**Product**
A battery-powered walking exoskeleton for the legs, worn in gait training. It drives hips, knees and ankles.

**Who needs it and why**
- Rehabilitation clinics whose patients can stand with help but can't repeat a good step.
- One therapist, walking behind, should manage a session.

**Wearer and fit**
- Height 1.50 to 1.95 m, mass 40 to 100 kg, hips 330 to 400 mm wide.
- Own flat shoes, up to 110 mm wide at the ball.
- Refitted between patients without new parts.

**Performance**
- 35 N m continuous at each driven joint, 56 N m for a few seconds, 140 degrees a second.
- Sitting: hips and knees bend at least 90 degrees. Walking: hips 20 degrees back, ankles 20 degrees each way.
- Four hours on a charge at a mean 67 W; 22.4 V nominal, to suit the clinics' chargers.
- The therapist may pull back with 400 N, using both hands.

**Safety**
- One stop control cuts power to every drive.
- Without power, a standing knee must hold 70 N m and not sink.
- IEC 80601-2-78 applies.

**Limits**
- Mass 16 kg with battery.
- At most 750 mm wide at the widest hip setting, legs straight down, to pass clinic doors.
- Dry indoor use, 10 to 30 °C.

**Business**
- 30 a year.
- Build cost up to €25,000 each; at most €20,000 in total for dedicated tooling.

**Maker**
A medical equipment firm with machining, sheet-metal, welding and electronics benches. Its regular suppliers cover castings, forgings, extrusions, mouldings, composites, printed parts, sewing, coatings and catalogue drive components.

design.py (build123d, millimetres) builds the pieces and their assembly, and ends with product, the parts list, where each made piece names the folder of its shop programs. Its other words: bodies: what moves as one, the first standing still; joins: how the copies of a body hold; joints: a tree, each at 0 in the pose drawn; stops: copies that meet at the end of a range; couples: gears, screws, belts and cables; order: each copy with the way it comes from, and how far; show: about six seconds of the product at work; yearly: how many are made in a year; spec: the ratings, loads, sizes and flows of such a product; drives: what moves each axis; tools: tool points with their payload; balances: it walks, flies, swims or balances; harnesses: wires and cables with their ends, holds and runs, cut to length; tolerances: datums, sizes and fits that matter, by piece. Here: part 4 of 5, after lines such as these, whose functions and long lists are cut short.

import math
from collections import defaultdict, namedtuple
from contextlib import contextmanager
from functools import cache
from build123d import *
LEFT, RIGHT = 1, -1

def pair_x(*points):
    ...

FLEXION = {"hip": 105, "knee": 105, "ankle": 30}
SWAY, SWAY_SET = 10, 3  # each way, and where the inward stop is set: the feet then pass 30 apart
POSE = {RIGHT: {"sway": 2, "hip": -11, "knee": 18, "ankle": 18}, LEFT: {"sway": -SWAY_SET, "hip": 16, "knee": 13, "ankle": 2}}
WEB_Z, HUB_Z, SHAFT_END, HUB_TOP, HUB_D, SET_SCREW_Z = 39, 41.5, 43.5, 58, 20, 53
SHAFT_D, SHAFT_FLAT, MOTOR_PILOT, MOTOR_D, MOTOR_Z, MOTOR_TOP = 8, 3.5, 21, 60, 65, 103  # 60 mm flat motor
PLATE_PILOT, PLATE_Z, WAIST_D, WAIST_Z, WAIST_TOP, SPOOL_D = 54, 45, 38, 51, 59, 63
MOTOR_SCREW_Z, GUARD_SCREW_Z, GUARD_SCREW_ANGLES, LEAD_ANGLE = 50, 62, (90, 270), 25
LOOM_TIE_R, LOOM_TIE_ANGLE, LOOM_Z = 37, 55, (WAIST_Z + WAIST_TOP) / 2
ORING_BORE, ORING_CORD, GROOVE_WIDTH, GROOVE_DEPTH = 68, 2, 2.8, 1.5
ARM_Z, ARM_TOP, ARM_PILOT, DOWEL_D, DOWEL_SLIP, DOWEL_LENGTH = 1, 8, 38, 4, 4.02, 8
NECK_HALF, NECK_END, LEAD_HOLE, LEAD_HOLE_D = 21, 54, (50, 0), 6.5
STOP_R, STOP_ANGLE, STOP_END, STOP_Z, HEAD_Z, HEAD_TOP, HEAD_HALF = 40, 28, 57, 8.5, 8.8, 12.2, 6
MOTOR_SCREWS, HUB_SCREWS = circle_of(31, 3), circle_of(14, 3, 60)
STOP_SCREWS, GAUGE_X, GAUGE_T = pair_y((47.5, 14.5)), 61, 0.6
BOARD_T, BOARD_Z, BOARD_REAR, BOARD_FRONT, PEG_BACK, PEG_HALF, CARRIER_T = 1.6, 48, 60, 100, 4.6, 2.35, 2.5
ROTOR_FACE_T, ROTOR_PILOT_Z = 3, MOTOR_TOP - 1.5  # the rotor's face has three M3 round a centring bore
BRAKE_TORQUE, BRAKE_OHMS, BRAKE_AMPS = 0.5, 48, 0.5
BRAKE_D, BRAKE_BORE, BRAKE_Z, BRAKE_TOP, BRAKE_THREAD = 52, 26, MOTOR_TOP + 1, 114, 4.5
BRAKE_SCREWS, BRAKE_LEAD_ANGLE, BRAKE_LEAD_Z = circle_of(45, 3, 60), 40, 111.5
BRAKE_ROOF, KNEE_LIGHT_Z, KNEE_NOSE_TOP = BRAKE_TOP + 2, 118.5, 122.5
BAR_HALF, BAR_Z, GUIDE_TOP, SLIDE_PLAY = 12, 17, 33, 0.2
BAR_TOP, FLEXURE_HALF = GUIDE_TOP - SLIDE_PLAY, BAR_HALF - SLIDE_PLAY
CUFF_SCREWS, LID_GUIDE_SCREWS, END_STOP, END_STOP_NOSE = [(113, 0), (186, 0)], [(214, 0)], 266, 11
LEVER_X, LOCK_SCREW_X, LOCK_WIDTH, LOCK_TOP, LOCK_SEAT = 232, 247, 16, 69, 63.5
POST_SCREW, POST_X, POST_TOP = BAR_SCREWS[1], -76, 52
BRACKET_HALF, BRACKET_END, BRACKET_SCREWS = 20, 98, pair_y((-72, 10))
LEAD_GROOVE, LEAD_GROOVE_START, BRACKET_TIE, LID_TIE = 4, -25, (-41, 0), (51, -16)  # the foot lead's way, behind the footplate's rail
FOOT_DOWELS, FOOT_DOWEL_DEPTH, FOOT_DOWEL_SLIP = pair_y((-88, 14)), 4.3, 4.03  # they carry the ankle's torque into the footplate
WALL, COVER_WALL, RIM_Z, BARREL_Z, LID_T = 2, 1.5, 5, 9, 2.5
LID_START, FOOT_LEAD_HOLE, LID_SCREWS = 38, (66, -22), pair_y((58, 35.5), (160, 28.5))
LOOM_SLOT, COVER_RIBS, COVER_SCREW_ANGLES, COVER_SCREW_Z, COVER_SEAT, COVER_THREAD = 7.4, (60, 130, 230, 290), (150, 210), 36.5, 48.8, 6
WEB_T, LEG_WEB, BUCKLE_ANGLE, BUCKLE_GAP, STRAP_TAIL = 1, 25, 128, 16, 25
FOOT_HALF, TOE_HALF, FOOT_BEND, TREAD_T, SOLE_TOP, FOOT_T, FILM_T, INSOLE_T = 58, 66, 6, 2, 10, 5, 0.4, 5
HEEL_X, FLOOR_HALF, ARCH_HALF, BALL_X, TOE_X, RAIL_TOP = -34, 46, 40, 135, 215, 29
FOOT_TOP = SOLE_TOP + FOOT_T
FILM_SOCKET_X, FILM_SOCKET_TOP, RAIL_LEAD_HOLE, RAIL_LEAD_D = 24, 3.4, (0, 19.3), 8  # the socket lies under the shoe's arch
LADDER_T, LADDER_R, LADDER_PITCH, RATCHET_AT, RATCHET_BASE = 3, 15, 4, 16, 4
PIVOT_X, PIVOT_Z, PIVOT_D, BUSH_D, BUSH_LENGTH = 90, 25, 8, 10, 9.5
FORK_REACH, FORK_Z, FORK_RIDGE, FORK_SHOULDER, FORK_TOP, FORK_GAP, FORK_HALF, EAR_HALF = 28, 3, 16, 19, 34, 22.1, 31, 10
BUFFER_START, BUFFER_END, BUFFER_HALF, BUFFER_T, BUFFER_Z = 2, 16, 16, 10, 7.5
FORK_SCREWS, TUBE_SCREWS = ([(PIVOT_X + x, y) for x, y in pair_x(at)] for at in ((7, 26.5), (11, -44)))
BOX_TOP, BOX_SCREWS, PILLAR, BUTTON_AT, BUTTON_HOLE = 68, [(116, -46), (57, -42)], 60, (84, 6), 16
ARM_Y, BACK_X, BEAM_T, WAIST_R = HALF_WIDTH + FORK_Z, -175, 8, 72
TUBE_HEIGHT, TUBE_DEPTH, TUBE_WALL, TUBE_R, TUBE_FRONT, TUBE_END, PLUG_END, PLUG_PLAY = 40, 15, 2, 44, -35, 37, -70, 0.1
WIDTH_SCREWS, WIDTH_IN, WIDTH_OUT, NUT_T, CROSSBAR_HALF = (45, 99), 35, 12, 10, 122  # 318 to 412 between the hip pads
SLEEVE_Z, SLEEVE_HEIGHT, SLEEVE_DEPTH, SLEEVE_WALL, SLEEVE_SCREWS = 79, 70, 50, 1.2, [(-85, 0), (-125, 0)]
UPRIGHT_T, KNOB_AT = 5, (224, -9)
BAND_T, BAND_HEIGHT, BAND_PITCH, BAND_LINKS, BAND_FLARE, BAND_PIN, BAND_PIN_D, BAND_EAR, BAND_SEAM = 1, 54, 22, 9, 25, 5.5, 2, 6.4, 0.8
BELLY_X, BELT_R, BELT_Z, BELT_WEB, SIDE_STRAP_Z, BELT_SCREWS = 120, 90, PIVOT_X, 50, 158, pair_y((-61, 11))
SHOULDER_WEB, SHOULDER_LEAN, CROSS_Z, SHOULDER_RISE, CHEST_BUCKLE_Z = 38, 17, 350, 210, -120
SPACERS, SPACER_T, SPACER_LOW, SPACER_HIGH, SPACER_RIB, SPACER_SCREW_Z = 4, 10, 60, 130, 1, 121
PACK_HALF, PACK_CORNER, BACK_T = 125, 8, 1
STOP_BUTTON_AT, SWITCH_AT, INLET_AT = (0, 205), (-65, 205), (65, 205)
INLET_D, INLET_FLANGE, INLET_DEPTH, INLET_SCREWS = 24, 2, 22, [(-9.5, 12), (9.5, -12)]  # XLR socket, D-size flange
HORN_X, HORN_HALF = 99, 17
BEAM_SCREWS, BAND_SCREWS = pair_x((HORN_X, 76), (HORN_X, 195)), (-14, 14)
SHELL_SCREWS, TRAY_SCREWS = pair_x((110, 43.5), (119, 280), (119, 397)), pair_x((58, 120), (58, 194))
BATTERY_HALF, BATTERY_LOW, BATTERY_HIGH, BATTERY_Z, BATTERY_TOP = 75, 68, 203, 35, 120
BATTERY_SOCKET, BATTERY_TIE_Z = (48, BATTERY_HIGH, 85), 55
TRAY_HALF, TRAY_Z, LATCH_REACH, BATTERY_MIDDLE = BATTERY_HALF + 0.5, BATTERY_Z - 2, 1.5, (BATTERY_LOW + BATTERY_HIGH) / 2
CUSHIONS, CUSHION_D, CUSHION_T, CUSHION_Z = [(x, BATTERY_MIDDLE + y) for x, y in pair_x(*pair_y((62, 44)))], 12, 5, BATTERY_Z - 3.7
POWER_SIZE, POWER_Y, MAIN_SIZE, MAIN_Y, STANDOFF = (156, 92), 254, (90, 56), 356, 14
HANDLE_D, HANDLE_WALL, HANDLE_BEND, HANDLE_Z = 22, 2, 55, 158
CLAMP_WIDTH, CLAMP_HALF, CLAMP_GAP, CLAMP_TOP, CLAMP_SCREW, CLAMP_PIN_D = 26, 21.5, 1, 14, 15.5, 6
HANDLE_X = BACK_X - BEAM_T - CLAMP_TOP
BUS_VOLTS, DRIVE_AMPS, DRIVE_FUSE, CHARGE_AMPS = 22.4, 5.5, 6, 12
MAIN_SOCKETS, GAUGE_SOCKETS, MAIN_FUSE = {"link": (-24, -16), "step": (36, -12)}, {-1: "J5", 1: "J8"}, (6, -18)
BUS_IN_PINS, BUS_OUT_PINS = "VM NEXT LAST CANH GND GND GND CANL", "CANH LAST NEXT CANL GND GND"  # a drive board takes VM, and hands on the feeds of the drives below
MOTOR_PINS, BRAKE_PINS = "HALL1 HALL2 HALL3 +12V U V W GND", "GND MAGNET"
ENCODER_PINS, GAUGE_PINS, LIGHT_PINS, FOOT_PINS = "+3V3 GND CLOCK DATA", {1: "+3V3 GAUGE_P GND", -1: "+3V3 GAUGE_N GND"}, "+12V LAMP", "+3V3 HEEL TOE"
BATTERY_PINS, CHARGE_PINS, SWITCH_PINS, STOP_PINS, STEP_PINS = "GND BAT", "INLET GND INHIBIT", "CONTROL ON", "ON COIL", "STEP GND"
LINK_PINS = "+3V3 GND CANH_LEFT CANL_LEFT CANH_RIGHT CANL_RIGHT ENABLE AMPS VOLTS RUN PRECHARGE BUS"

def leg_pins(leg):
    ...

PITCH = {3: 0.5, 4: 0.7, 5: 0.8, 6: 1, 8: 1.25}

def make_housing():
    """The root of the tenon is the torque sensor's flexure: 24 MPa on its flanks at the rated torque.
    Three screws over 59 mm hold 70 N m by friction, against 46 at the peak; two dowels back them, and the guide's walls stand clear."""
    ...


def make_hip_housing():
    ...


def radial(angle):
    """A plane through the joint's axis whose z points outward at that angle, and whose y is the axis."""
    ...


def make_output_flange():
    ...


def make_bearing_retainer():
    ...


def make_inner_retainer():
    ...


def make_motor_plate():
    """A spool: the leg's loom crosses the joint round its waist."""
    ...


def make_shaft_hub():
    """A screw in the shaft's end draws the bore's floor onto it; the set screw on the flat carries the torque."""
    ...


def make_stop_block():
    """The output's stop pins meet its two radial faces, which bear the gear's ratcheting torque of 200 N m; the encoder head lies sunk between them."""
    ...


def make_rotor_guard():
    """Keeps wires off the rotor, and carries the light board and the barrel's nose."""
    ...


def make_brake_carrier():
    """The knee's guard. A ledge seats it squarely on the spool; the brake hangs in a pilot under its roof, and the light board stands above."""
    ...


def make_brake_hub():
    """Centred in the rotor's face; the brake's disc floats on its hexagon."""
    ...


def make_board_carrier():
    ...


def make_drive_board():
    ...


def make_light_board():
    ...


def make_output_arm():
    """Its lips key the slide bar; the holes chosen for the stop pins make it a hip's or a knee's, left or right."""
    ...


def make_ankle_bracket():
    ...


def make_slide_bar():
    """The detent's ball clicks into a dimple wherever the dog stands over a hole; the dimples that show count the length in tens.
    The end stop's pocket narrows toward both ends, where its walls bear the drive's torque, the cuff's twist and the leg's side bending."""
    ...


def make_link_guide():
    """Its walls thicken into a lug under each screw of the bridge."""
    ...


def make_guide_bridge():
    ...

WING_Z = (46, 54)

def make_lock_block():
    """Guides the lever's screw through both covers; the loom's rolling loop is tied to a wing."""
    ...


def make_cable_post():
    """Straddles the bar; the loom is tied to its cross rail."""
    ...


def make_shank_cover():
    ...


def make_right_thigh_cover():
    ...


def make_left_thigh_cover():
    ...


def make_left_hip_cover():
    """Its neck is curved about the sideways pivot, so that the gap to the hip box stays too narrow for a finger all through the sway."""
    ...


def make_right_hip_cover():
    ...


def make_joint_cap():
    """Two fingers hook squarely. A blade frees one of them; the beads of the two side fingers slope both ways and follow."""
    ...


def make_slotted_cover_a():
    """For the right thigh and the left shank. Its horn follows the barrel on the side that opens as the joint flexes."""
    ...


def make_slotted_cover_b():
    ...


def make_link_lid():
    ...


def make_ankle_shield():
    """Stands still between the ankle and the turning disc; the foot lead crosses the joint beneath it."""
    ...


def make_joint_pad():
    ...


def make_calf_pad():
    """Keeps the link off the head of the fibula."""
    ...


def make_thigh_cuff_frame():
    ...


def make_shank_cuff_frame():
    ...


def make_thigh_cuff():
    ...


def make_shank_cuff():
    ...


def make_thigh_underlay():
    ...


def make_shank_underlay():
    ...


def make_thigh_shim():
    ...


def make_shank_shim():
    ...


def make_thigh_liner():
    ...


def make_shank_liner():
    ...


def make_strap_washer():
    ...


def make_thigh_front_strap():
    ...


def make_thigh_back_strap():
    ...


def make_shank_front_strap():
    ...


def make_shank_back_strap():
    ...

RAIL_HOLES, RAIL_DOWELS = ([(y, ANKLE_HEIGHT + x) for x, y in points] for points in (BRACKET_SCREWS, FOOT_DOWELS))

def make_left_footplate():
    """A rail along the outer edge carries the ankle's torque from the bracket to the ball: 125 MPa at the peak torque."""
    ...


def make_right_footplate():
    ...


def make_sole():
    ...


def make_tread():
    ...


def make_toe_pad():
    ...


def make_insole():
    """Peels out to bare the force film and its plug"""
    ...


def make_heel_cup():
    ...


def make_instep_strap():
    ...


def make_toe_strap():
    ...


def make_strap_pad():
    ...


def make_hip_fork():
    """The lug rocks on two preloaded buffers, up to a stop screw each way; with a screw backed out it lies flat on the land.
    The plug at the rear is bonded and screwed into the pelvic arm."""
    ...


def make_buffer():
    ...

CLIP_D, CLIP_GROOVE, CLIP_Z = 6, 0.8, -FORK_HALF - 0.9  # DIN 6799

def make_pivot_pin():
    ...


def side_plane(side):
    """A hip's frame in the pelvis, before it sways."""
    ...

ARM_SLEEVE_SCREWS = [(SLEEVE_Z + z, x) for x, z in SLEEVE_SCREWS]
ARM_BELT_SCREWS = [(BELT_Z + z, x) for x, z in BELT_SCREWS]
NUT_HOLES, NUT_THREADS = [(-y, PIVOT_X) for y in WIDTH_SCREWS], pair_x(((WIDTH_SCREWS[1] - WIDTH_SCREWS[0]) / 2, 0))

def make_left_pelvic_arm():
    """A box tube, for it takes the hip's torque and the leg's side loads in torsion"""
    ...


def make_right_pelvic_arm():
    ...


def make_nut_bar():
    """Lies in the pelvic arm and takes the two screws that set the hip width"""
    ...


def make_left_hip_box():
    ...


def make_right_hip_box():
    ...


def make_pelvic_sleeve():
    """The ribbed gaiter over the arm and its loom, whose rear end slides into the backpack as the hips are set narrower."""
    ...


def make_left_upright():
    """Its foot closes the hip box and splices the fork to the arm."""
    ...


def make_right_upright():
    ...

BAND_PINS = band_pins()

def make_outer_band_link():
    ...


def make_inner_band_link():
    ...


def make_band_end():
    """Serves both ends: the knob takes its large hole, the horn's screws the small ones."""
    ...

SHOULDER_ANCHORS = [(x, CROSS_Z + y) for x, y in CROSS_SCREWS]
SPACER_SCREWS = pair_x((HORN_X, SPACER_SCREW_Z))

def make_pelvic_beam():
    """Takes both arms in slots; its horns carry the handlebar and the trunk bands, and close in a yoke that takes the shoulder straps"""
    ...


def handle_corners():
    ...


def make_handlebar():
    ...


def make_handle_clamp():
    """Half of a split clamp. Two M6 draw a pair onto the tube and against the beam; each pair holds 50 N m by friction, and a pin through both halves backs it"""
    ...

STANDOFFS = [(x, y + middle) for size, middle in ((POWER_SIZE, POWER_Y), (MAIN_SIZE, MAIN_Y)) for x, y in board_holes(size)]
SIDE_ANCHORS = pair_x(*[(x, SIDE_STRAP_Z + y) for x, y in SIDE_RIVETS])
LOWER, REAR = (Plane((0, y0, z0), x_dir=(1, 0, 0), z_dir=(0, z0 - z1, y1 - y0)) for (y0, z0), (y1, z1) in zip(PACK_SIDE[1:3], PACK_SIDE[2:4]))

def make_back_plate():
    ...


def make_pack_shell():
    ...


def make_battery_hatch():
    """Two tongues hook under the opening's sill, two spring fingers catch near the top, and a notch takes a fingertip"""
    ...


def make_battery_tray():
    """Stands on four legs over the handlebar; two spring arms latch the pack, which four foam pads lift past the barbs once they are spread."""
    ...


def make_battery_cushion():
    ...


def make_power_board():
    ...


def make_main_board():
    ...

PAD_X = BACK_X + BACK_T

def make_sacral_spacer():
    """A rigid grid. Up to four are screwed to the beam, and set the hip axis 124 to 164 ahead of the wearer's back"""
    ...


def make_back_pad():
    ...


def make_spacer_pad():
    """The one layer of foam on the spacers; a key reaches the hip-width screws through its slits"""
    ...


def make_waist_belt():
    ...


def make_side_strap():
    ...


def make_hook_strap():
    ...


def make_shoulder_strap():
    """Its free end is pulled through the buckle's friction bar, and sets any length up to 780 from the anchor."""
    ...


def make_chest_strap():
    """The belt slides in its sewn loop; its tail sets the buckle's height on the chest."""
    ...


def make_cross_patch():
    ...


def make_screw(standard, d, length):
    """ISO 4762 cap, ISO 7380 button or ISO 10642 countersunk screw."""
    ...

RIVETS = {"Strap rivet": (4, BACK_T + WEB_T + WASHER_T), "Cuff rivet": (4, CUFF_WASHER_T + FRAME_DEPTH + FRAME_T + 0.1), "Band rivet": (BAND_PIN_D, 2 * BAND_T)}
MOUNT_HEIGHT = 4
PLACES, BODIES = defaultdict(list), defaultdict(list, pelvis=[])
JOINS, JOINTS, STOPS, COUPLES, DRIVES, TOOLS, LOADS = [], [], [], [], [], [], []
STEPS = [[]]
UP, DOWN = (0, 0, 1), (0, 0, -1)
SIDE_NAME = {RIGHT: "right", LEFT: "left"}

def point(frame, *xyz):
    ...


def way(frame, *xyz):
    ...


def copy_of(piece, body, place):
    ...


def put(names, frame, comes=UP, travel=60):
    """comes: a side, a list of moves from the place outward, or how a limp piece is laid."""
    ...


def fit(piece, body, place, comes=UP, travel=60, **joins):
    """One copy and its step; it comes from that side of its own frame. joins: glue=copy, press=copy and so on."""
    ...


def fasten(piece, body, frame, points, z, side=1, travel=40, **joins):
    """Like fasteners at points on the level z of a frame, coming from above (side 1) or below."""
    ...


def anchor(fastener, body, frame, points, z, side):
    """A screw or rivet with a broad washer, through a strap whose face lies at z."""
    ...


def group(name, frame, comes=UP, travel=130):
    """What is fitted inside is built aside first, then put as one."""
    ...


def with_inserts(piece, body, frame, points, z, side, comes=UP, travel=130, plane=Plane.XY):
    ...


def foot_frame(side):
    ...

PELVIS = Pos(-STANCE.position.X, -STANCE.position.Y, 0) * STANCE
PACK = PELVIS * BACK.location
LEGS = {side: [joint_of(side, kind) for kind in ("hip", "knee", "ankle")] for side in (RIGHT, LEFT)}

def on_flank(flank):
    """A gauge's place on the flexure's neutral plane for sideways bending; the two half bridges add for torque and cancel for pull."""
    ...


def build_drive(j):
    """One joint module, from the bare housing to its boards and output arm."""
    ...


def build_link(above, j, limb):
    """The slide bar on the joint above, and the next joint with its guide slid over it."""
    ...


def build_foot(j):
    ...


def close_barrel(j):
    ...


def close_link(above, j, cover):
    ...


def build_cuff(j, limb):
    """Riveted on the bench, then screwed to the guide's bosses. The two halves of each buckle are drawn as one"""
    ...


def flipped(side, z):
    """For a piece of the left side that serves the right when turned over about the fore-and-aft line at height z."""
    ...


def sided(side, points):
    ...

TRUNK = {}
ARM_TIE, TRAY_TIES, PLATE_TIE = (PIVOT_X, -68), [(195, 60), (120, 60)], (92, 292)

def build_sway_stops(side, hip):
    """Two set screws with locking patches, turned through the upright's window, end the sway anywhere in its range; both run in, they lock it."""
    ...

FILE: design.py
def build_arm(side):
    body, name, hip = "pelvis", SIDE_NAME[side].title(), PELVIS * side_plane(side).location
    turned_fork = hip * Pos(PIVOT_X, 0, 0) * Rot(0, 0, 90 - 90 * side) * Pos(-PIVOT_X, 0, 0)
    with group(f"{name} arm", PELVIS, (-1, side, 0), 20):
        arm = fit(f"{name} pelvic arm", body, PELVIS)
        fit("Nut bar", body, PACK * Pos(-side * sum(WIDTH_SCREWS) / 2, PIVOT_X, BEAM_T + TUBE_WALL), (side, 0, 0), 100, glue=arm)
        fork = TRUNK[side, "fork"] = fit("Hip fork", body, turned_fork, (0, 1, 0), glue=arm)
        for turn in (0, 180):
            fit("Buffer", body, hip * Pos(PIVOT_X, 0, BUFFER_Z) * Rot(0, 0, turn), glue=fork)
        build_sway_stops(side, hip)
        fit(f"{name} upright", body, hip, DOWN)
        fasten("Sunk screw M5x16", body, hip, sided(side, TUBE_SCREWS), FORK_Z - UPRIGHT_T, -1)
        fasten("Sunk screw M5x12", body, hip, sided(side, FORK_SCREWS), FORK_Z - UPRIGHT_T, -1)
        fasten("Pillar", body, hip, sided(side, BOX_SCREWS), FORK_Z)
        fasten("Sunk screw M4x12", body, hip, sided(side, BOX_SCREWS), FORK_Z - UPRIGHT_T, -1)
        TRUNK[side, "arm tie"] = fit("Tie mount", body, hip * Pos(*sided(side, [ARM_TIE])[0], FORK_Z + TUBE_DEPTH) * Rot(0, 0, 90), glue=arm)
    slots = [(side * x, y) for x, y in NUT_HOLES]
    fasten("Washer M6", body, PACK, slots, 0, -1)
    fasten("Button screw M6x20", body, PACK, slots, -1.6, -1)


def build_band(side):
    body, band, turn_over = "pelvis", flipped(side, KNOB_AT[0]), Rot(0, 180, 0)
    with group(f"{SIDE_NAME[side]} band", band, (-1, 1, 0), 30):
        links = [fit("Band end", body, band * BAND_PINS[0] * Rot(0, 0, -BAND_FLARE) * turn_over)]
        for k, pin in enumerate(BAND_PINS):
            links.append(fit("Band end" if k == BAND_LINKS else "Outer band link" if k % 2 else "Inner band link", body, band * pin, (1, 0, 0), 10))
            for edge in (1, -1):  # each rivet is upset tight over both ears, so that the joint stays where it is bent
                rivets = fasten("Band rivet", body, band * pin, [(0, 0)], edge * BAND_HEIGHT / 2, edge, 8)
                JOINS.extend([rivets[0], link, "stake"] for link in links[-2:])
    fasten("Button screw M4x8", body, PACK, [(-side * HORN_X, KNOB_AT[0] + z) for z in BAND_SCREWS], BEAM_T + BAND_T)
    fasten("Knob", body, PELVIS * side_plane(side).location, sided(side, [KNOB_AT]), FORK_Z + BAND_T)

def build_pelvis():
    body = "pelvis"
    plate = fit("Back plate", body, PACK)
    standoffs = [copy_of("Standoff M3", body, PACK * Pos(x, y, -BACK_T)) for x, y in STANDOFFS]
    put(standoffs, PACK, DOWN)
    JOINS.extend([standoff, plate, "press"] for standoff in standoffs)
    for side, strap in ((RIGHT, "Side strap"), (LEFT, "Hook strap")):
        fit(strap, body, flipped(-side, SIDE_STRAP_Z), "threaded")
    anchor("Strap rivet", body, PACK, SIDE_ANCHORS, -BACK_T - WEB_T, -1)
    TRUNK["beam"] = fit("Pelvic beam", body, PACK)
    fasten("Button screw M4x8", body, PACK, BEAM_SCREWS, -BACK_T, -1)
    saddles = {side: PELVIS * Plane((HANDLE_X, side * HORN_X, HANDLE_Z), x_dir=(-1, 0, 0), z_dir=(0, 1, 0)).location for side in (RIGHT, LEFT)}
    for saddle in saddles.values():
        fit("Handle clamp", body, saddle * Rot(0, 0, 180), (-1, 0, 0))
    TRUNK["bar"] = fit("Handlebar", body, PELVIS, (-1, 0, 0))
    for side, saddle in saddles.items():
        build_arm(side)
        build_band(side)
        fit("Handle clamp", body, saddle, (1, 0, 0))
        fasten("Cap screw M6x35", body, saddle * Plane.YZ.location, pair_x((CLAMP_SCREW, 0)), CLAMP_TOP)
        fasten("Clamp pin", body, saddle * Plane.YZ.location, [(0, 0)], -CLAMP_TOP, press=TRUNK["bar"])
        elbow, end = handle_corners()[::side][-2:]
        along = (end - elbow).normalized()
        TRUNK[side, "grip"] = fit("Grip", body, PELVIS * Plane(end, x_dir=(0, side, 0), z_dir=along).location, travel=140, glue=TRUNK["bar"])
    tray = with_inserts("Battery tray", body, PACK, TRAY_SCREWS, 0, -1)
    fasten("Button screw M3x6", body, PACK, TRAY_SCREWS, -BACK_T, -1)
    for side in (RIGHT, LEFT):
        walls = [Plane((-side * (TRAY_HALF + WALL), *at), x_dir=(0, 1, 0), z_dir=(-side, 0, 0)) for at in TRAY_TIES]
        TRUNK[side, "tray ties"] = [fit("Tie mount", body, PACK * wall.location, travel=10, glue=tray) for wall in walls]
    TRUNK["plate tie"] = fit("Tie mount", body, PACK * Pos(*PLATE_TIE) * Rot(0, 0, 90), travel=10, glue=plate)
    TRUNK["power"] = fit("Power board", body, PACK * Pos(0, POWER_Y, STANDOFF - BACK_T))
    TRUNK["main"] = fit("Main board", body, PACK * Pos(0, MAIN_Y, STANDOFF - BACK_T))
    fasten("Button screw M3x6", body, PACK, STANDOFFS, STANDOFF - BACK_T + BOARD_T)
    end_wall = Plane((0, BATTERY_HIGH + 1 + WALL, BATTERY_TIE_Z), x_dir=(0, 0, 1), z_dir=(0, 1, 0))
    TRUNK["battery tie"] = fit("Tie mount", body, PACK * end_wall.location, travel=10, glue=tray)
    fasten("Battery cushion", body, PACK, CUSHIONS, CUSHION_Z, travel=90, glue=tray)
    TRUNK["battery"] = fit("Battery", body, PACK, travel=110, snap=tray)


def build_leg(side):
    hip, knee, ankle = LEGS[side]
    with group(f"{hip.name} section", hip.case, (-1, 0, 0), 90):
        build_drive(hip)
    pivot = PELVIS * side_plane(side).location * Plane((PIVOT_X, 0, PIVOT_Z), x_dir=(0, 0, -1), z_dir=(0, side, 0)).location
    fit("Pivot pin", "pelvis", pivot, travel=80)
    fit("E-clip", "pelvis", pivot * Pos(0, 0, CLIP_Z + 0.05), (-1, 0, 0), 20)
    sway, ends = f"{hip.name} sway", [-SWAY - POSE[side]["sway"], SWAY - POSE[side]["sway"]]
    JOINTS.append({"name": sway, "type": "hinge", "on": "pelvis", "moves": hip.upper, "at": point(pivot, 0, 0, 0), "axis": way(hip.case, 0, 1, 0), "range": ends,
                   "after": TRUNK[side, "stop out"], "holds_by": "load", "lifted": True})
    STOPS.extend({"joint": sway, "at": end, "between": [hip.copies["housing"], TRUNK[side, "fork"]]} for end in ends)
    build_link(hip, knee, "thigh")
    build_link(knee, ankle, "shank")
    for j in (knee, ankle):
        j.copies["lid"] = fit("Link lid", j.upper, j.case, DOWN, 20)
        TRUNK[side, "ready"], = fasten("Sunk screw M3x8", j.upper, j.case, LID_GUIDE_SCREWS, RIM_Z - LID_T, -1)
    build_foot(ankle)


def close_leg(side):
    hip, knee, ankle = LEGS[side]
    name, frame = SIDE_NAME[side].title(), PELVIS * side_plane(side).location
    with group(f"{name} hip box", frame):
        box = fit(f"{name} hip box", "pelvis", frame)
        if side == RIGHT:
            TRUNK["button"] = fit("Step button", "pelvis", frame * Pos(BUTTON_AT[0], -BUTTON_AT[1], BOX_TOP), glue=box)
    fasten("Sunk screw M4x12", "pelvis", frame, sided(side, BOX_SCREWS), BOX_TOP)
    hip.copies["cover"] = fit(f"{name} hip cover", hip.upper, hip.case, travel=130)
    for angle in COVER_SCREW_ANGLES:
        fasten("Sunk screw M3x8", hip.upper, hip.case * radial(angle).location, [(0, COVER_SCREW_Z)], COVER_SEAT, travel=10)
    close_barrel(hip)
    with_inserts("Pelvic sleeve", "pelvis", flipped(side, SLEEVE_Z), SLEEVE_SCREWS, -ARM_Y - TUBE_DEPTH, 1, (0, 1, 0), plane=Plane.XZ)
    fasten("Button screw M3x20", "pelvis", frame, sided(side, ARM_SLEEVE_SCREWS), FORK_Z, -1)
    close_link(hip, knee, f"{name} thigh cover")
    close_link(knee, ankle, "Shank cover")


def close_pack():
    body, rear = "pelvis", PACK * REAR.location
    with group("pack shell", PACK, travel=150):
        shell = fit("Pack shell", body, PACK)
        fasten("Insert M3", body, PACK, SHELL_SCREWS, 0, -1, 10, press=shell)
        TRUNK["stop"] = fit("Stop button", body, rear * Pos(*STOP_BUTTON_AT))
        fit("Stop button nut", body, rear * Pos(*STOP_BUTTON_AT, -WALL), DOWN, 35)
        TRUNK["switch"] = fit("Main switch", body, rear * Pos(*SWITCH_AT), snap=shell)
        inlet = rear * Pos(*INLET_AT)
        fasten("Insert M3", body, inlet, INLET_SCREWS, 0, 1, 10, press=shell)
        TRUNK["inlet"] = fit("Charge inlet", body, inlet)
        fasten("Button screw M3x6", body, inlet, INLET_SCREWS, INLET_FLANGE)
    fasten("Button screw M3x6", body, PACK, SHELL_SCREWS, -BACK_T, -1)
    sill = PACK * LOWER.location * Pos(0, 24, 0)
    STEPS[-1].append({"put": [hatch := copy_of("Battery hatch", body, PACK)], "turn": {"at": point(sill, 0, 0, 0), "axis": way(sill, 1, 0, 0), "angle": 10},
                      "path": [way(sill, 0, 7, 1.5), way(sill, 0, 0, 60)]})
    JOINS.append([hatch, shell, "snap"])


def build_harness():
    """Each buckle's two halves are drawn as one"""
    body, straps = "pelvis", []
    fit("Belt buckle", body, PELVIS * Plane((BELLY_X, 0, BELT_Z), x_dir=(0, 1, 0), z_dir=(1, 0, 0)).location, travel=25)
    for side, shift in ((RIGHT, 0), (LEFT, 2 * WEB_T)):
        belt = fit("Waist belt", body, flipped(-side, BELT_Z), "threaded")
        anchor("Button screw M4x20", body, PELVIS * side_plane(side).location, sided(side, ARM_BELT_SCREWS), FORK_Z - UPRIGHT_T - WEB_T, -1)
        frame = PELVIS * Pos(shift, 0, CROSS_Z) * Rot(side * SHOULDER_LEAN, 0, 0)
        fit("Chest buckle", body, frame * Plane((BELLY_X - WEB_T, 0, CHEST_BUCKLE_Z), x_dir=(0, 0, 1), z_dir=(1, 0, 0)).location, travel=25)
        straps.append(fit("Shoulder strap", body, frame, "threaded"))
        fit("Chest strap", body, frame, "threaded", sew=belt)  # its loop is sewn shut round the belt
        if not shift:
            patch = fit("Cross patch", body, PELVIS * Pos(PAD_X + WEB_T, 0, CROSS_Z) * Plane.YZ.location, travel=20, sew=straps[0])
    JOINS.append([straps[1], patch, "sew"])
    anchor("Button screw M4x12", body, PACK, SHOULDER_ANCHORS, -BACK_T - 3 * WEB_T, -1)
    fit("Back pad", body, PELVIS, (1, 0, 0), 100, glue="Back plate-1")
    stack = PELVIS * Plane.YZ.offset(PAD_X).location
    spacers = [fit("Sacral spacer", body, stack * Pos(0, 0, layer * SPACER_T)) for layer in range(SPACERS)]
    fasten("Sunk screw M4x50", body, stack, SPACER_SCREWS, SPACERS * SPACER_T, travel=60)
    fit("Spacer pad", body, stack * Pos(0, 0, SPACERS * SPACER_T), glue=spacers[-1])


build_pelvis()
for leg in (RIGHT, LEFT):
    build_leg(leg)
    close_leg(leg)
for leg in (RIGHT, LEFT):
    build_cuff(LEGS[leg][1], "Thigh")
    build_cuff(LEGS[leg][2], "Shank")
close_pack()
build_harness()

# ======== Wiring ========
# BAT   22.4 V from the battery, 33 A with all six drives at rated torque and top speed, fused at 35 A ("Battery lead": AWG12 silicone, 38 A; XT90, 45 A).
# INLET 12 A from the charger, which fills the battery in an hour and a quarter, fused at 15 A ("Charge lead": AWG16 silicone, 21 A; XLR, 16 A; MR30, 15 A).
# VM    22.4 V, 16.5 A behind each leg's 30 A contactor. Each drive has its own 6 A slow fuse, 6 A Nano-Fit contacts and AWG20 silicone pair (12 A) for its 5.5 A;
#       the pairs of knee and ankle pass through the boards above them, beside the leg's CAN pair (trunk, thigh and shank looms).
# ON    22.4 V, 0.5 A, fused at 2 A, through the main switch ("Main switch lead"); it feeds the logic converter and, through the stop
#       button's contact ("Stop button lead"), the contactors' coils and the switched precharge, so that the button cuts all six drives.
# +3V3  0.3 A from the power board to the main board ("Board link"); each drive board converts its own, 0.15 A.
# +12V  30 mA on each drive board, for gate drivers, Hall sensors and the cap's light.
# Each joint's drive board takes its motor (4.5 A rms a phase, 7 for seconds) on J3, encoder on J4, torque gauges on J5 and J8, light on J6,
# and on J7 the motor's thermistor (hip, knee) or the heel and toe cells (ankle). The step button reaches the main board's J2 in the right trunk loom.
# Each knee has a spring-applied holding brake on J9 ("Right knee brake", "Left knee brake": AWG28 silicone, 1.6 A; JST SH, 1 A), fed from VM through
# a 1 A fuse: 0.5 A for 0.2 s to release it, then 0.15 A. The stop button, the main switch or any loss of supply lets it lock the knee with 80 N m.
# Hips and ankles are damped instead: a drive board without supply brakes through its motor's windings, from cold within 0.2 s, and the joint
# yields at 11 degrees a second under 20 N m and at 16 under 40. There is no fan.
HARNESSES = []
CAN_WIRES = [("AWG26 silicone green", 0.05), ("AWG26 silicone yellow", 0.05)]
SIGNAL_WIRES = [(f"AWG28 silicone {colour}", 0.3) for colour in ("red", "black", "yellow", "green", "white", "blue", "orange", "grey", "violet", "brown", "pink", "white")]
MOTOR_WIRES = [*SIGNAL_WIRES[2:5], SIGNAL_WIRES[0], *[(f"AWG20 silicone {colour}", 4.5) for colour in ("red", "black", "white")], SIGNAL_WIRES[1]]
BRAKE_WIRES = [(size, BRAKE_AMPS) for size, _ in SIGNAL_WIRES[1::-1]]
CONTROL_WIRES = [("AWG22 silicone red", 0.5), ("AWG22 silicone orange", 0.5)]
BATTERY_WIRES = [(f"AWG12 silicone {colour}", 6 * DRIVE_AMPS) for colour in ("black", "red")]
CHARGE_WIRES = [*[(f"AWG16 silicone {colour}", CHARGE_AMPS) for colour in ("red", "black")], ("AWG20 silicone white", 0.01)]
LOOM_R = {"trunk": 3.2, "thigh": 2.8, "shank": 2.3, "battery": 4.2}
FREE = {"battery": 95, "link": 70, "switch": 150, "stop": 162, "to tray": 75, "along tray": 77, "sleeve": 286, "box": 95, "from main": 105, "up to tray": 120,
        "to button": 130, "motor": 29, "encoder": 45, "gauge": 33, "to guard": 50, "to light": 45, "to bridge": 47, "thigh": 152, "shank": 150, "loop": 255, "return": 36,
        "to board": 126, "to lid": 90, "ankle": 105, "groove": 53, "rail": 27, "to film": 60, "thermistor": 38, "charge": 140, "to pads": 41,
        "over brake": 52, "from brake": 34, "to brake socket": 102}


def wires(nets, sizes, a="a", b="b"):
    return [[net, f"{a}.{pin}", f"{b}.{pin}", *size] for pin, (net, size) in enumerate(zip(nets.split(), sizes), 1)]


def bus_wires(pins, feeds, can):
    """A pair for each drive downstream, the nearest first, and the CAN pair. feeds and can: pins at the near end, each with its return in the other row."""
    def opposite(pin, nets):
        return (pin - 1 + len(nets) // 2) % len(nets) + 1

    near, far, cores = pins.split(), BUS_IN_PINS.split(), []
    sizes = [[("AWG20 silicone black", DRIVE_AMPS), (f"AWG20 silicone {colour}", DRIVE_AMPS)] for colour in ("red", "orange", "brown")[-len(feeds):]]
    for a, b, pair in [*zip(feeds, (1, 2, 3), sizes), (can, 4, CAN_WIRES)]:
        for (m, n), size in zip(((opposite(a, near), opposite(b, far)), (a, b)), pair):
            cores.append([">".join(dict.fromkeys((near[m - 1], far[n - 1]))), f"a.{m}", f"b.{n}", *size])
    return cores


def socket(board, ref, **more):
    return {"board": board, "ref": ref, **more}


def terminal(copy, by, frame, at, out, row, pitch):
    return {"on": copy, "by": by, "at": point(frame, *at), "out": way(frame, *out), "row": way(frame, *row), "pitch": pitch}


def hold(frame, at, along, **by):
    return {**by, "at": point(frame, *at), "along": way(frame, *along)}


def on_mount(copy, radius=LOOM_R["trunk"]):
    piece, number = copy.rsplit("-", 1)
    return hold(PLACES[piece][int(number) - 1], (0, 0, MOUNT_HEIGHT + radius), (1, 0, 0), tie=copy)


def led(frame, *points):
    return [point(frame, *p) for p in points]


def lead(name, after, a, b, via, cores, holds=None, **style):
    HARNESSES.append({"name": name[0].upper() + name[1:], "after": after, "ends": {"a": a, "b": b}, "holds": holds or {}, "runs": [{"via": ["a", *via, "b"], **style}], "wires": cores})
    return HARNESSES[-1]


def wire_drive(j):
    c, case, board = j.copies, j.case, j.copies["board"]
    lead(f"{j.name} motor", board, terminal(c["stator"], "lead", case * radial(LEAD_ANGLE).location, (0, MOTOR_Z + 3.5, 33), UP, (1, 0, 0), 1.6),
         socket(board, "J3"), [FREE["motor"]], wires(MOTOR_PINS, MOTOR_WIRES))
    lead(f"{j.name} encoder", board, terminal(c["encoder"], "lead", case, (*LEAD_HOLE, HEAD_TOP), UP, (0, 1, 0), 1),
         socket(board, "J4", fitted_in_place=True), [FREE["encoder"], *led(case, (*LEAD_HOLE, GUIDE_TOP), (48, -4, 43))], wires(ENCODER_PINS, SIGNAL_WIRES), cover="sleeve")
    for flank, ref in GAUGE_SOCKETS.items():
        lead(f"{j.name} gauge {ref}", board, terminal(c["gauges"][flank], "solder", case * on_flank(flank), (-1, 0, GAUGE_T), UP, (0, 1, 0), 2), socket(board, ref),
             [FREE["gauge"], point(case, 52, 25 * flank, 37)], wires(GAUGE_PINS[flank], SIGNAL_WIRES), cover="twisted")
    if "thermistor" in c:
        lead(f"{j.name} thermistor", board, terminal(c["thermistor"], "lead", case * radial(-LEAD_ANGLE).location, (0, MOTOR_Z + 3.5, MOTOR_D / 2 + 1.4), UP, (1, 0, 0), 1.2),
             socket(board, "J7"), [FREE["thermistor"]], wires(FOOT_PINS, SIGNAL_WIRES[:2]), cover="twisted")
    to_light = [FREE["to light"], point(case, 33, 0, 107)]
    if "brake" in c:
        to_light = [FREE["over brake"], *led(case, (33, 0, 109), (26, 0, BRAKE_ROOF - 0.5))]
        side = case * radial(BRAKE_LEAD_ANGLE).location
        lead(f"{j.name} brake", board, terminal(c["brake"], "lead", side, (0, BRAKE_LEAD_Z, BRAKE_D / 2), UP, (1, 0, 0), 1.2), socket(board, "J9"),
             [FREE["from brake"], point(side, 0, MOTOR_TOP + 3, 34.5), "guard", FREE["to brake socket"], *led(case, (42, 28, 65), (66, 27, 56), (94, 22, 62))], wires(BRAKE_PINS, BRAKE_WIRES),
             {"guard": hold(side, (0, 86, 34.3), (0, 1, 0), by="tape", on=c["guard"])})
    lead(f"{j.name} light", board, socket(board, "J6"), socket(c["light"], "J1"),
         [FREE["to guard"], point(case, 44, -8, 62), "guard", *to_light], wires(LIGHT_PINS, SIGNAL_WIRES),
         {"guard": hold(case, (34.3, 0, 86), UP, by="tape", on=c["guard"])})


def wire_link(above, j, limb):
    """Tied at both sides of the joint, the loom winds round the motor plate's waist in a braid, then takes up the slide in a rolling loop."""
    y, lock, r = -above.hand, j.copies["lock"], LOOM_R[limb]
    holds = {"bridge": hold(above.case * radial(y * LOOM_TIE_ANGLE).location, (0, WAIST_TOP - r - 0.3, LOOM_TIE_R), (1, 0, 0), tie=above.copies["guard"]),
             "post": hold(above.output, (POST_X, 6 * y, POST_TOP + r + 0.3), (1, 0.1 * y, 0), tie=above.copies["post"]),
             "over": hold(j.case, (LEVER_X, -13 * y, WING_Z[1] + r), (1, 0, 0), tie=lock),
             "under": hold(j.case, (LEVER_X, -13 * y, WING_Z[0] - r), (1, 0, 0), tie=lock)}
    loom = lead(f"{SIDE_NAME[j.side]} {limb} loom", TRUNK[j.side, "ready"], socket(above.copies["board"], "J2"), socket(j.copies["board"], "J1"),
                [], bus_wires(BUS_OUT_PINS, (3, 2) if limb == "thigh" else (3,), 1), holds)
    loom["runs"] = [
        {"via": ["a", FREE["to bridge"], "bridge"], "cover": "twisted"},
        {"via": ["bridge", FREE[limb], *led(above.case, (-14, 33 * y, LOOM_Z), (-34, 14 * y, LOOM_Z)), "post"], "cover": "braid"},
        {"via": ["post", FREE["loop"], *led(j.case, (260, 15 * y, 58), (192, 16 * y, 58), (175, 0, 57), (192, -16 * y, 57)), "over",
                 FREE["return"], point(j.case, LEVER_X + 14, -13 * y, 50), "under", FREE["to board"], "b"], "cover": "twisted"}]


def wire_foot(j):
    """The sleeved lead crosses the ankle's axis under the shield, tied at both sides, and runs down the bracket's groove and through the rail to its plug on the film."""
    c, foot, z = j.copies, j.output * foot_frame(j.side), ARM_Z + LEAD_GROOVE - 1.6
    film = terminal(c["film"], "PicoBlade 3", foot, (FILM_SOCKET_X, 0, FOOT_TOP + FILM_T + FILM_SOCKET_TOP / 2), (-1, 0, 0), (0, 1, 0), 1.25)
    film["after"] = c["foot screw"]
    holds = {"lid": hold(j.case, (*LID_TIE, RIM_Z - LID_T - 1.5), (1, -0.2, 0), tie=c["lid"]),
             "top": hold(j.output, (*BRACKET_TIE, z), (1, 0, 0), tie=c["arm"]),
             "foot": hold(j.output, (4 - BRACKET_END, 0, z), (1, 0, 0), by="tape", on=c["arm"]),
             "floor": hold(foot, (0, j.side * ARCH_HALF, FOOT_TOP + 1.4), (0, 1, 0), by="tape", on=c["plate"], after=c["foot screw"])}
    via = [FREE["to lid"], *led(j.case, (48, -29, 42), (70, -27, 16), (*FOOT_LEAD_HOLE, 4)), "lid",
           FREE["ankle"], point(j.case, 0, -8, ARM_Z - 2), "top"]
    loom = lead(f"{SIDE_NAME[j.side]} foot lead", TRUNK[j.side, "ready"], socket(c["board"], "J7"), film, [], wires(FOOT_PINS, SIGNAL_WIRES), holds)
    loom["runs"] = [{"via": ["a", *via], "cover": "sleeve"}, {"via": ["top", FREE["groove"], "foot"], "cover": "sleeve", "dressed": True},
                    {"via": ["foot", FREE["rail"], point(foot, 0, j.side * (FOOT_HALF - 3), RAIL_LEAD_HOLE[1]), "floor", FREE["to film"], point(foot, 4, 5 * j.side, FOOT_TOP + 2), "b"], "cover": "sleeve"}]


def wire_trunk(side):
    name, hip, frame = SIDE_NAME[side], LEGS[side][0], PELVIS * side_plane(side).location
    holds = dict(zip(("tray top", "tray", "arm"), map(on_mount, [*TRUNK[side, "tray ties"], TRUNK[side, "arm tie"]])))
    via = [FREE["to tray"], point(PACK, -side * 58, 226, 52), "tray top", FREE["along tray"], "tray",
           FREE["sleeve"], *led(PACK, (-side * 98, PIVOT_X + 3, 48), (-side * PACK_HALF, PIVOT_X, 34)), point(PELVIS, -187, side * 207, PIVOT_X), "arm",
           FREE["box"], *led(frame, (94, -side * 50, 32), (110, -side * 32, 50), (118, -side * 14, 53))]
    loom = lead(f"{name} trunk loom", TRUNK[side, "ready"], socket(TRUNK["power"], "J2" if side == LEFT else "J3"),
                socket(hip.copies["board"], "J1"), via, bus_wires(leg_pins(name), (5, 6, 7), 8), holds, cover="twisted")
    if side == RIGHT:
        loom["ends"] |= {"main": socket(TRUNK["main"], "J2"),
                         "button": terminal(TRUNK["button"], "solder", frame, (BUTTON_AT[0], 6 - BUTTON_AT[1], BOX_TOP - 3.8), (0, 1, 0), (1, 0, 0), 2.5)}
        loom["holds"]["plate"] = on_mount(TRUNK["plate tie"], 1.2)
        loom["runs"] += [["main", FREE["from main"], point(PACK, 60, 335, 36), "plate", FREE["up to tray"], point(PACK, 86, 246, 34), "tray top"],
                         ["arm", FREE["to button"], *led(frame, (74, 54, 24), (80, 66, 48), (88, 46, 62)), "button"]]
        loom["wires"] += wires(STEP_PINS, SIGNAL_WIRES, "main", "button")


def wire_pack():
    power, rear = TRUNK["power"], PACK * REAR.location
    lead("battery lead", TRUNK["battery"], terminal(TRUNK["battery"], "XT90", PACK, BATTERY_SOCKET, (0, 1, 0), (1, 0, 0), 11), socket(power, "J1", out=way(PACK, *UP)),
         [FREE["battery"], *led(PACK, (32, 246, 80), (6, 226, 82)), "tray", FREE["to pads"]], wires(BATTERY_PINS, BATTERY_WIRES),
         {"tray": on_mount(TRUNK["battery tie"], LOOM_R["battery"])})
    lead("charge lead", TRUNK["battery"], socket(power, "J7"), terminal(TRUNK["inlet"], "solder", rear, (*INLET_AT, -INLET_DEPTH), DOWN, (1, 0, 0), 5),
         [FREE["charge"], *led(PACK, (62, 345, 16), (86, 358, 18), (92, 330, 39))], wires(CHARGE_PINS, CHARGE_WIRES), cover="twisted")
    lead("board link", TRUNK["battery"], socket(power, "J6"), socket(TRUNK["main"], "J1"), [FREE["link"], point(PACK, -27, 316, 40)], wires(LINK_PINS, SIGNAL_WIRES), cover="twisted")
    lead("main switch lead", TRUNK["battery"], socket(power, "J4"), terminal(TRUNK["switch"], "spade 4.8", rear, (*SWITCH_AT, -17.1), DOWN, (1, 0, 0), 7),
         [FREE["switch"], *led(PACK, (-72, 250, 56), (-95, 280, 42), (-78, 310, 47))], wires(SWITCH_PINS, CONTROL_WIRES), cover="twisted")
    lead("stop button lead", TRUNK["battery"], socket(power, "J5"), terminal(TRUNK["stop"], "screw", rear, (STOP_BUTTON_AT[0], STOP_BUTTON_AT[1] - 11, -24), (0, -1, 0), (1, 0, 0), 6),
         [FREE["stop"], *led(PACK, (-40, 250, 52), (-14, 240, 83))], wires(STOP_PINS, CONTROL_WIRES), cover="twisted")


wire_pack()
for leg, (hip_joint, knee_joint, ankle_joint) in LEGS.items():
    wire_trunk(leg)
    for drive in LEGS[leg]:
        wire_drive(drive)
    wire_link(hip_joint, knee_joint, "thigh")
    wire_link(knee_joint, ankle_joint, "shank")
    wire_foot(ankle_joint)

# ======== Bill of pieces ========
BLACK_NYLON, BLACK_ALLOY = ("PA12", "#232426 paint"), ("aluminium 7075-T6", "black anodised aluminium")
MADE = {
    BLACK_ALLOY: ["Housing", "Hip housing", "Hip fork", "Stop block", "Link guide", "Pelvic beam"],
    ("aluminium 7075-T6", "aluminium"): ["Output flange", "Inner retainer", "Shaft hub", "Output arm", "Ankle bracket", "Guide bridge", "Nut bar"],
    ("titanium Ti-6Al-4V", "dark grey paint"): ["Slide bar"],  # a baked dry-film lubricant
    ("aluminium 6061-T6", "black anodised aluminium"): ["Bearing retainer", "Motor plate", "Handle clamp", "Left pelvic arm", "Right pelvic arm", "Thigh cuff frame", "Shank cuff frame"],
    ("aluminium 6061-T6", "aluminium"): ["Left upright", "Right upright", "Strap washer"],
    ("aluminium 6061-T6", "black paint"): ["Handlebar"],
    ("aluminium 5052-H32", "black anodised aluminium"): ["Back plate"],
    ("aluminium 5052-H32", "aluminium"): ["Left footplate", "Right footplate", "Inner band link", "Outer band link", "Band end"],
    ("stainless steel 303", "stainless steel"): ["Pivot pin"],
    BLACK_NYLON: ["Shank cover", "Left thigh cover", "Right thigh cover", "Left hip cover", "Right hip cover", "Slotted cover A", "Slotted cover B",
                  "Left hip box", "Right hip box", "Pelvic sleeve", "Pack shell", "Battery hatch"],
    ("PA12", "black plastic"): ["Rotor guard", "Board carrier", "Lock block", "Cable post", "Ankle shield", "Battery tray", "Sacral spacer"],
    ("PA12", "grey plastic"): ["Heel cup"],
    ("PA12", "white plastic"): ["Joint cap"],
    ("ABS", "black plastic"): ["Link lid", "Thigh cuff", "Shank cuff"],
    ("PP", "black plastic"): ["Instep strap", "Toe strap"],
    ("foam", "black foam"): ["Joint pad", "Thigh liner", "Shank liner", "Strap pad", "Back pad", "Spacer pad", "Battery cushion",
                             "Thigh underlay", "Shank underlay", "Thigh shim", "Shank shim", "Calf pad"],
    ("foam", "dark grey foam"): ["Sole", "Toe pad", "Insole"],
    ("rubber", "dark grey rubber"): ["Tread"],
    ("rubber NBR", "black rubber"): ["Buffer"],
    ("fabric", "black fabric"): ["Thigh front strap", "Thigh back strap", "Shank front strap", "Shank back strap", "Waist belt", "Side strap", "Shoulder strap",
                                 "Chest strap", "Cross patch", "Hook strap"],
    ("FR4", "green plastic"): ["Drive board", "Light board", "Power board", "Main board"],
    ("aluminium 7075-T6", "grey anodised aluminium"): ["Brake hub"],
    ("PA12", "dark grey plastic"): ["Brake carrier"],
}
SCREWS = {"Cap": 4762, "Button": 7380, "Sunk": 10642}
MOTOR = "flat brushless motor 60 mm 24 V 100 W 0.27 N m with Hall sensors, two ball bearings, tapped shaft end and three M3 in the rotor's face"
BRAKE = f"thin spring-applied holding brake {BRAKE_D} x {BRAKE_TOP - BRAKE_Z}, {BRAKE_TORQUE} N m, 24 V, 12 W to release and 1 W to hold, with leads"
GEAR = "strain wave reducer, short component set, size 20, 160:1"
RATCHET_SET = "ratchet buckle clip with 20 mm toothed ladder strap"
BEARING = "crossed-roller bearing RA6008, 60 x 76 x 8"


def thread(d, z0, z1, male=True, at=(0, 0), pitch=None):
    return {"male": male, "d": d, "pitch": pitch or PITCH[d], "from": [*at, z0], "to": [*at, z1]}


def unit(name, material, finish, grams, *threads):
    return {"bought": name, "material": material, "finish": finish, "grams": grams, "threads": list(threads)}


PIECES = {name: {"folder": name.lower().replace(" ", "_"), "material": material, "finish": finish} for (material, finish), names in MADE.items() for name in names}
PIECES |= {name: {"bought": f"ISO{SCREWS[name.split()[0]]} {name.split()[-1]}"} for name in PLACES if name.split()[0] in SCREWS}
PIECES |= {
    "Set screw M4x5": {"bought": "ISO4026 M4x5"},
    "Set screw M6x10": {"bought": "ISO4026 M6x10"},
    "Washer M6": {"bought": "ISO7089 M6"},
    "Washer M4": {"bought": "ISO7089 M4", "finish": "stainless steel"},
    "Dowel 4x8": {"bought": "ISO2338 4x8"},
    "Dowel 6x10": unit("hardened dowel pin ISO 8734 6 x 10", "steel", "steel", 2.2),
    "Clamp pin": unit("slotted spring pin ISO 8752 6 x 28", "steel", "steel", 4),
    "Insert M3": {"bought": "INSERT M3x4"},
    "Standoff M3": {"bought": f"STANDOFF M3x{STANDOFF}"},
    **{name: {"bought": f"RIVET {d}x{grip:g}", "material": "aluminium", "finish": "aluminium"} for name, (d, grip) in RIVETS.items()},
    "Sunk screw M4x12": PIECES["Sunk screw M4x12"] | {"finish": "stainless steel"},
    "E-clip": {"bought": f"DIN6799 {CLIP_D}"},
    "O-ring": {"bought": f"ORING {ORING_BORE}x{ORING_CORD}"},
    "Main switch": {"bought": "SWITCH rocker"},
    "Motor stator": unit(MOTOR, "steel", "aluminium", 215, *[thread(4, MOTOR_Z, MOTOR_Z + 7, False, at) for at in MOTOR_SCREWS]),

    "Motor rotor": unit(MOTOR, "steel", "steel", 140, thread(3, SHAFT_END, SHAFT_END + 9, False), *[thread(3, MOTOR_TOP, MOTOR_TOP - ROTOR_FACE_T, False, at) for at in HUB_SCREWS]),
    "Brake": unit(BRAKE, "steel", "zinc steel", 96, *[thread(3, BRAKE_TOP, BRAKE_TOP - BRAKE_THREAD, False, at) for at in BRAKE_SCREWS]),
    "Brake disc": unit(BRAKE, "plastic", "dark grey plastic", 4),
    "Circular spline": unit(GEAR, "steel", "steel", 65),
    "Flexspline": unit(GEAR, "steel", "steel", 22),
    "Wave generator": unit(GEAR, "steel", "steel", 43),
    "Bearing inner ring": unit(BEARING, "steel", "steel", 42),
    "Bearing outer ring": unit(BEARING, "steel", "steel", 48),
    "Lip seal": unit("shaft lip seal 65 x 72 x 4 NBR", "rubber NBR", "black rubber", 5),
    "Encoder ring": unit("magnetic code ring 65 x 72 x 3.5", "steel", "blackened steel", 14),
    "Encoder head": unit("absolute magnetic read head 17 bit SSI 3.3 V", "plastic", "black plastic", 2),
    "Cable bush": unit("nylon cable bush 6.4 x 5 x 22", "PA6", "white plastic", 0.3),
    "Rail bush": unit("nylon cable bush 7.9 x 6.5 x 7", "PA6", "black plastic", 0.1),
    "Strain gauge": unit("foil strain gauge T rosette half bridge 350 ohm", "plastic", "#b9772d plastic", 0.2),
    "Force film": unit("heel and toe force sensing film", "plastic", "#b9772d plastic", 3),
    "Pivot bush": unit("flanged PTFE-lined steel plain bush 8 x 10 x 9.5", "steel", "zinc steel", 2.5),
    "Detent": unit("spring ball plunger M6 x 14, 11 to 18 N", "steel", "blackened steel", 2, thread(6, GUIDE_TOP, GUIDE_TOP + 14)),
    "Clamp lever": unit("adjustable clamp lever M8 x 40 with dog point", "steel", "chrome", 38, thread(8, BAR_TOP, LOCK_TOP + 2)),
    "Knob": unit("ribbed knob 64 mm with M6 stud", "plastic", "black plastic", 40, thread(6, 0, -6)),
    "Pillar": unit("hexagon spacer M4 x 60, female at both ends", "aluminium", "aluminium", 6.3, thread(4, 0, 9, False), thread(4, PILLAR, PILLAR - 9, False)),
    "Grip": unit("handlebar grip with curved end for 22 mm tube", "rubber", "black rubber", 60),
    "Leg buckle": unit("curved side-release buckle 25 mm", "acetal (POM)", "black plastic", 8),
    "Strap clip": unit("webbing clip 25 mm", "acetal (POM)", "dark grey plastic", 5),
    "Belt buckle": unit("dual-adjust side-release buckle 50 mm", "acetal (POM)", "black plastic", 30),
    "Chest buckle": unit("dual-adjust side-release buckle 38 mm", "acetal (POM)", "black plastic", 18),
    "Foot buckle": unit(RATCHET_SET, "aluminium", "steel", 22, thread(4, 0, RATCHET_BASE, False)),
    "Instep ladder": unit(RATCHET_SET, "TPU", "black plastic", 11),
    "Toe ladder": unit(RATCHET_SET, "TPU", "black plastic", 10),
    "Tie mount": unit("self-adhesive cable tie mount 12 x 12", "plastic", "black plastic", 0.5),
    # 336 Wh at 130 Wh a kilogram
    "Battery": unit("LiFePO4 pouch-cell battery pack 22.4 V 15 Ah with 40 A protection board, thermistor, XT90 socket and strap handle", "plastic", "blue plastic", 2585),
    "Stop button": unit("latching emergency stop button 22 mm, 1 NC, 24 V 3 A", "plastic", "red plastic", 35, thread(22, 0, -10, pitch=1)),
    "Stop button nut": unit("panel ring nut M22 x 1", "plastic", "black plastic", 2, thread(22, 0, -5, False, pitch=1)),
    "Charge inlet": unit("XLR 3 panel socket 16 A 50 V, D-size flange", "plastic", "black plastic", 20),
    "Thermistor": unit("NTC thermistor 10 kohm surface sensor with leads", "plastic", "black plastic", 0.3),
    "Step button": unit("self-adhesive flat push button 24 V with leads", "plastic", "black plastic", 5),
}
FOOT_DOWEL_ZONE = 0.05  # true position, so that any footplate goes onto any bracket's dowels
FOOT_DOWEL_SEATS = {"Ankle bracket": [[x, y, ARM_Z + FOOT_DOWEL_DEPTH / 2] for x, y in FOOT_DOWELS],
                    **{f"{name.title()} footplate": [[x, side * (FOOT_HALF - FOOT_T / 2), z] for x, z in RAIL_DOWELS] for side, name in SIDE_NAME.items()}}


def screw(name):
    kind, _, size = name.split()
    return placed(name, make_screw(SCREWS[kind], *map(int, size[1:].split("x"))))


def placed(name, shape):
    return [place * shape for place in PLACES[name]]


def stride(right, left, seconds):
    """A moment of the gait, as hip, knee and ankle angles of each leg."""
    move = {j.name: angle - POSE[side][j.kind] for side, angles in ((RIGHT, right), (LEFT, left)) for j, angle in zip(LEGS[side], angles)}
    return {"move": move, "seconds": seconds}


AS_DRAWN = [[POSE[side][kind] for kind in FLEXION] for side in (RIGHT, LEFT)]
# The drives assist. With the frame's own 5.5 kg leg, the limp leg of a 100 kg wearer asks 63 sin(hip) + 24 sin(hip - knee) N m of the hip:
# the rated 35 at 24 degrees with a straight knee. The stride asks 33 at most.
SHOW = [{"light": True, "seconds": 0.2}, stride((25, 65, 15), (8, 12, 12), 0.7), stride((23, 4, -4), (-6, 10, 24), 0.7), stride((24, 26, 8), (-8, 38, -4), 0.7),
        stride((18, 34, 24), (28, 65, 12), 0.7), stride((-8, 12, 28), (23, 4, -6), 0.7), stride((-10, 40, -14), (22, 18, 4), 0.7),
        stride((25, 65, 10), (6, 8, 10), 0.8), stride(*AS_DRAWN, 1.0)]

if __name__ == "__main__":
    assembly = Compound(children=[
        *placed("Housing", make_housing()),  # Housing
        *placed("Hip housing", make_hip_housing()),  # Hip housing
        *placed("Hip fork", make_hip_fork()),  # Hip fork
        *placed("Stop block", make_stop_block()),  # Stop block
        *placed("Link guide", make_link_guide()),  # Link guide
        *placed("Pelvic beam", make_pelvic_beam()),  # Pelvic beam
        *placed("Output flange", make_output_flange()),  # Output flange
        *placed("Inner retainer", make_inner_retainer()),  # Inner retainer
        *placed("Shaft hub", make_shaft_hub()),  # Shaft hub
        *placed("Output arm", make_output_arm()),  # Output arm
        *placed("Ankle bracket", make_ankle_bracket()),  # Ankle bracket
        *placed("Slide bar", make_slide_bar()),  # Slide bar
        *placed("Guide bridge", make_guide_bridge()),  # Guide bridge
        *placed("Nut bar", make_nut_bar()),  # Nut bar
        *placed("Brake hub", make_brake_hub()),  # Brake hub
        *placed("Bearing retainer", make_bearing_retainer()),  # Bearing retainer
        *placed("Motor plate", make_motor_plate()),  # Motor plate
        *placed("Handle clamp", make_handle_clamp()),  # Handle clamp
        *placed("Left pelvic arm", make_left_pelvic_arm()),  # Left pelvic arm
        *placed("Right pelvic arm", make_right_pelvic_arm()),  # Right pelvic arm
        *placed("Thigh cuff frame", make_thigh_cuff_frame()),  # Thigh cuff frame
        *placed("Shank cuff frame", make_shank_cuff_frame()),  # Shank cuff frame
        *placed("Left upright", make_left_upright()),  # Left upright
        *placed("Right upright", make_right_upright()),  # Right upright
        *placed("Strap washer", make_strap_washer()),  # Strap washer
        *placed("Handlebar", make_handlebar()),  # Handlebar
        *placed("Left footplate", make_left_footplate()),  # Left footplate
        *placed("Right footplate", make_right_footplate()),  # Right footplate
        *placed("Back plate", make_back_plate()),  # Back plate
        *placed("Inner band link", make_inner_band_link()),  # Inner band link
        *placed("Outer band link", make_outer_band_link()),  # Outer band link
        *placed("Band end", make_band_end()),  # Band end
        *placed("Pivot pin", make_pivot_pin()),  # Pivot pin
        *placed("Shank cover", make_shank_cover()),  # Shank cover
        *placed("Left thigh cover", make_left_thigh_cover()),  # Left thigh cover
        *placed("Right thigh cover", make_right_thigh_cover()),  # Right thigh cover
        *placed("Left hip cover", make_left_hip_cover()),  # Left hip cover
        *placed("Right hip cover", make_right_hip_cover()),  # Right hip cover
        *placed("Slotted cover A", make_slotted_cover_a()),  # Slotted cover A
        *placed("Slotted cover B", make_slotted_cover_b()),  # Slotted cover B
        *placed("Left hip box", make_left_hip_box()),  # Left hip box
        *placed("Right hip box", make_right_hip_box()),  # Right hip box
        *placed("Pelvic sleeve", make_pelvic_sleeve()),  # Pelvic sleeve
        *placed("Pack shell", make_pack_shell()),  # Pack shell
        *placed("Battery hatch", make_battery_hatch()),  # Battery hatch
        *placed("Rotor guard", make_rotor_guard()),  # Rotor guard
        *placed("Brake carrier", make_brake_carrier()),  # Brake carrier
        *placed("Board carrier", make_board_carrier()),  # Board carrier
        *placed("Lock block", make_lock_block()),  # Lock block
        *placed("Cable post", make_cable_post()),  # Cable post
        *placed("Ankle shield", make_ankle_shield()),  # Ankle shield
        *placed("Battery tray", make_battery_tray()),  # Battery tray
        *placed("Sacral spacer", make_sacral_spacer()),  # Sacral spacer
        *placed("Heel cup", make_heel_cup()),  # Heel cup
        *placed("Joint cap", make_joint_cap()),  # Joint cap
        *placed("Link lid", make_link_lid()),  # Link lid
        *placed("Thigh cuff", make_thigh_cuff()),  # Thigh cuff
        *placed("Shank cuff", make_shank_cuff()),  # Shank cuff
        *placed("Instep strap", make_instep_strap()),  # Instep strap
        *placed("Toe strap", make_toe_strap()),  # Toe strap
        *placed("Joint pad", make_joint_pad()),  # Joint pad
        *placed("Thigh liner", make_thigh_liner()),  # Thigh liner
        *placed("Shank liner", make_shank_liner()),  # Shank liner
        *placed("Thigh underlay", make_thigh_underlay()),  # Thigh underlay
        *placed("Shank underlay", make_shank_underlay()),  # Shank underlay
        *placed("Thigh shim", make_thigh_shim()),  # Thigh shim
        *placed("Shank shim", make_shank_shim()),  # Shank shim
        *placed("Calf pad", make_calf_pad()),  # Calf pad
        *placed("Strap pad", make_strap_pad()),  # Strap pad
        *placed("Back pad", make_back_pad()),  # Back pad
        *placed("Spacer pad", make_spacer_pad()),  # Spacer pad
        *placed("Battery cushion", make_battery_cushion()),  # Battery cushion
        *placed("Sole", make_sole()),  # Sole
        *placed("Toe pad", make_toe_pad()),  # Toe pad
        *placed("Insole", make_insole()),  # Insole
        *placed("Tread", make_tread()),  # Tread
        *placed("Buffer", make_buffer()),  # Buffer
        *placed("Thigh front strap", make_thigh_front_strap()),  # Thigh front strap
        *placed("Thigh back strap", make_thigh_back_strap()),  # Thigh back strap
        *placed("Shank front strap", make_shank_front_strap()),  # Shank front strap
        *placed("Shank back strap", make_shank_back_strap()),  # Shank back strap
        *placed("Waist belt", make_waist_belt()),  # Waist belt
        *placed("Side strap", make_side_strap()),  # Side strap
        *placed("Hook strap", make_hook_strap()),  # Hook strap
        *placed("Shoulder strap", make_shoulder_strap()),  # Shoulder strap
        *placed("Chest strap", make_chest_strap()),  # Chest strap
        *placed("Cross patch", make_cross_patch()),  # Cross patch
        *placed("Drive board", make_drive_board()),  # Drive board
        *placed("Light board", make_light_board()),  # Light board
        *placed("Power board", make_power_board()),  # Power board
        *placed("Main board", make_main_board()),  # Main board
        *screw("Button screw M3x6"),  # Button screw M3x6
        *screw("Button screw M3x8"),  # Button screw M3x8
        *screw("Button screw M3x10"),  # Button screw M3x10
        *screw("Button screw M3x16"),  # Button screw M3x16
        *screw("Button screw M3x20"),  # Button screw M3x20
        *screw("Button screw M4x6"),  # Button screw M4x6
        *screw("Button screw M4x8"),  # Button screw M4x8
        *screw("Button screw M4x10"),  # Button screw M4x10
        *screw("Button screw M4x12"),  # Button screw M4x12
        *screw("Button screw M4x20"),  # Button screw M4x20
        *screw("Button screw M5x8"),  # Button screw M5x8
        *screw("Button screw M6x20"),  # Button screw M6x20
        *screw("Cap screw M3x10"),  # Cap screw M3x10
        *screw("Cap screw M3x20"),  # Cap screw M3x20
        *screw("Cap screw M4x10"),  # Cap screw M4x10
        *screw("Cap screw M4x20"),  # Cap screw M4x20
        *screw("Cap screw M5x16"),  # Cap screw M5x16
        *screw("Cap screw M5x30"),  # Cap screw M5x30
        *screw("Cap screw M6x35"),  # Cap screw M6x35
        *screw("Sunk screw M3x8"),  # Sunk screw M3x8
        *screw("Sunk screw M3x10"),  # Sunk screw M3x10
        *screw("Sunk screw M3x12"),  # Sunk screw M3x12
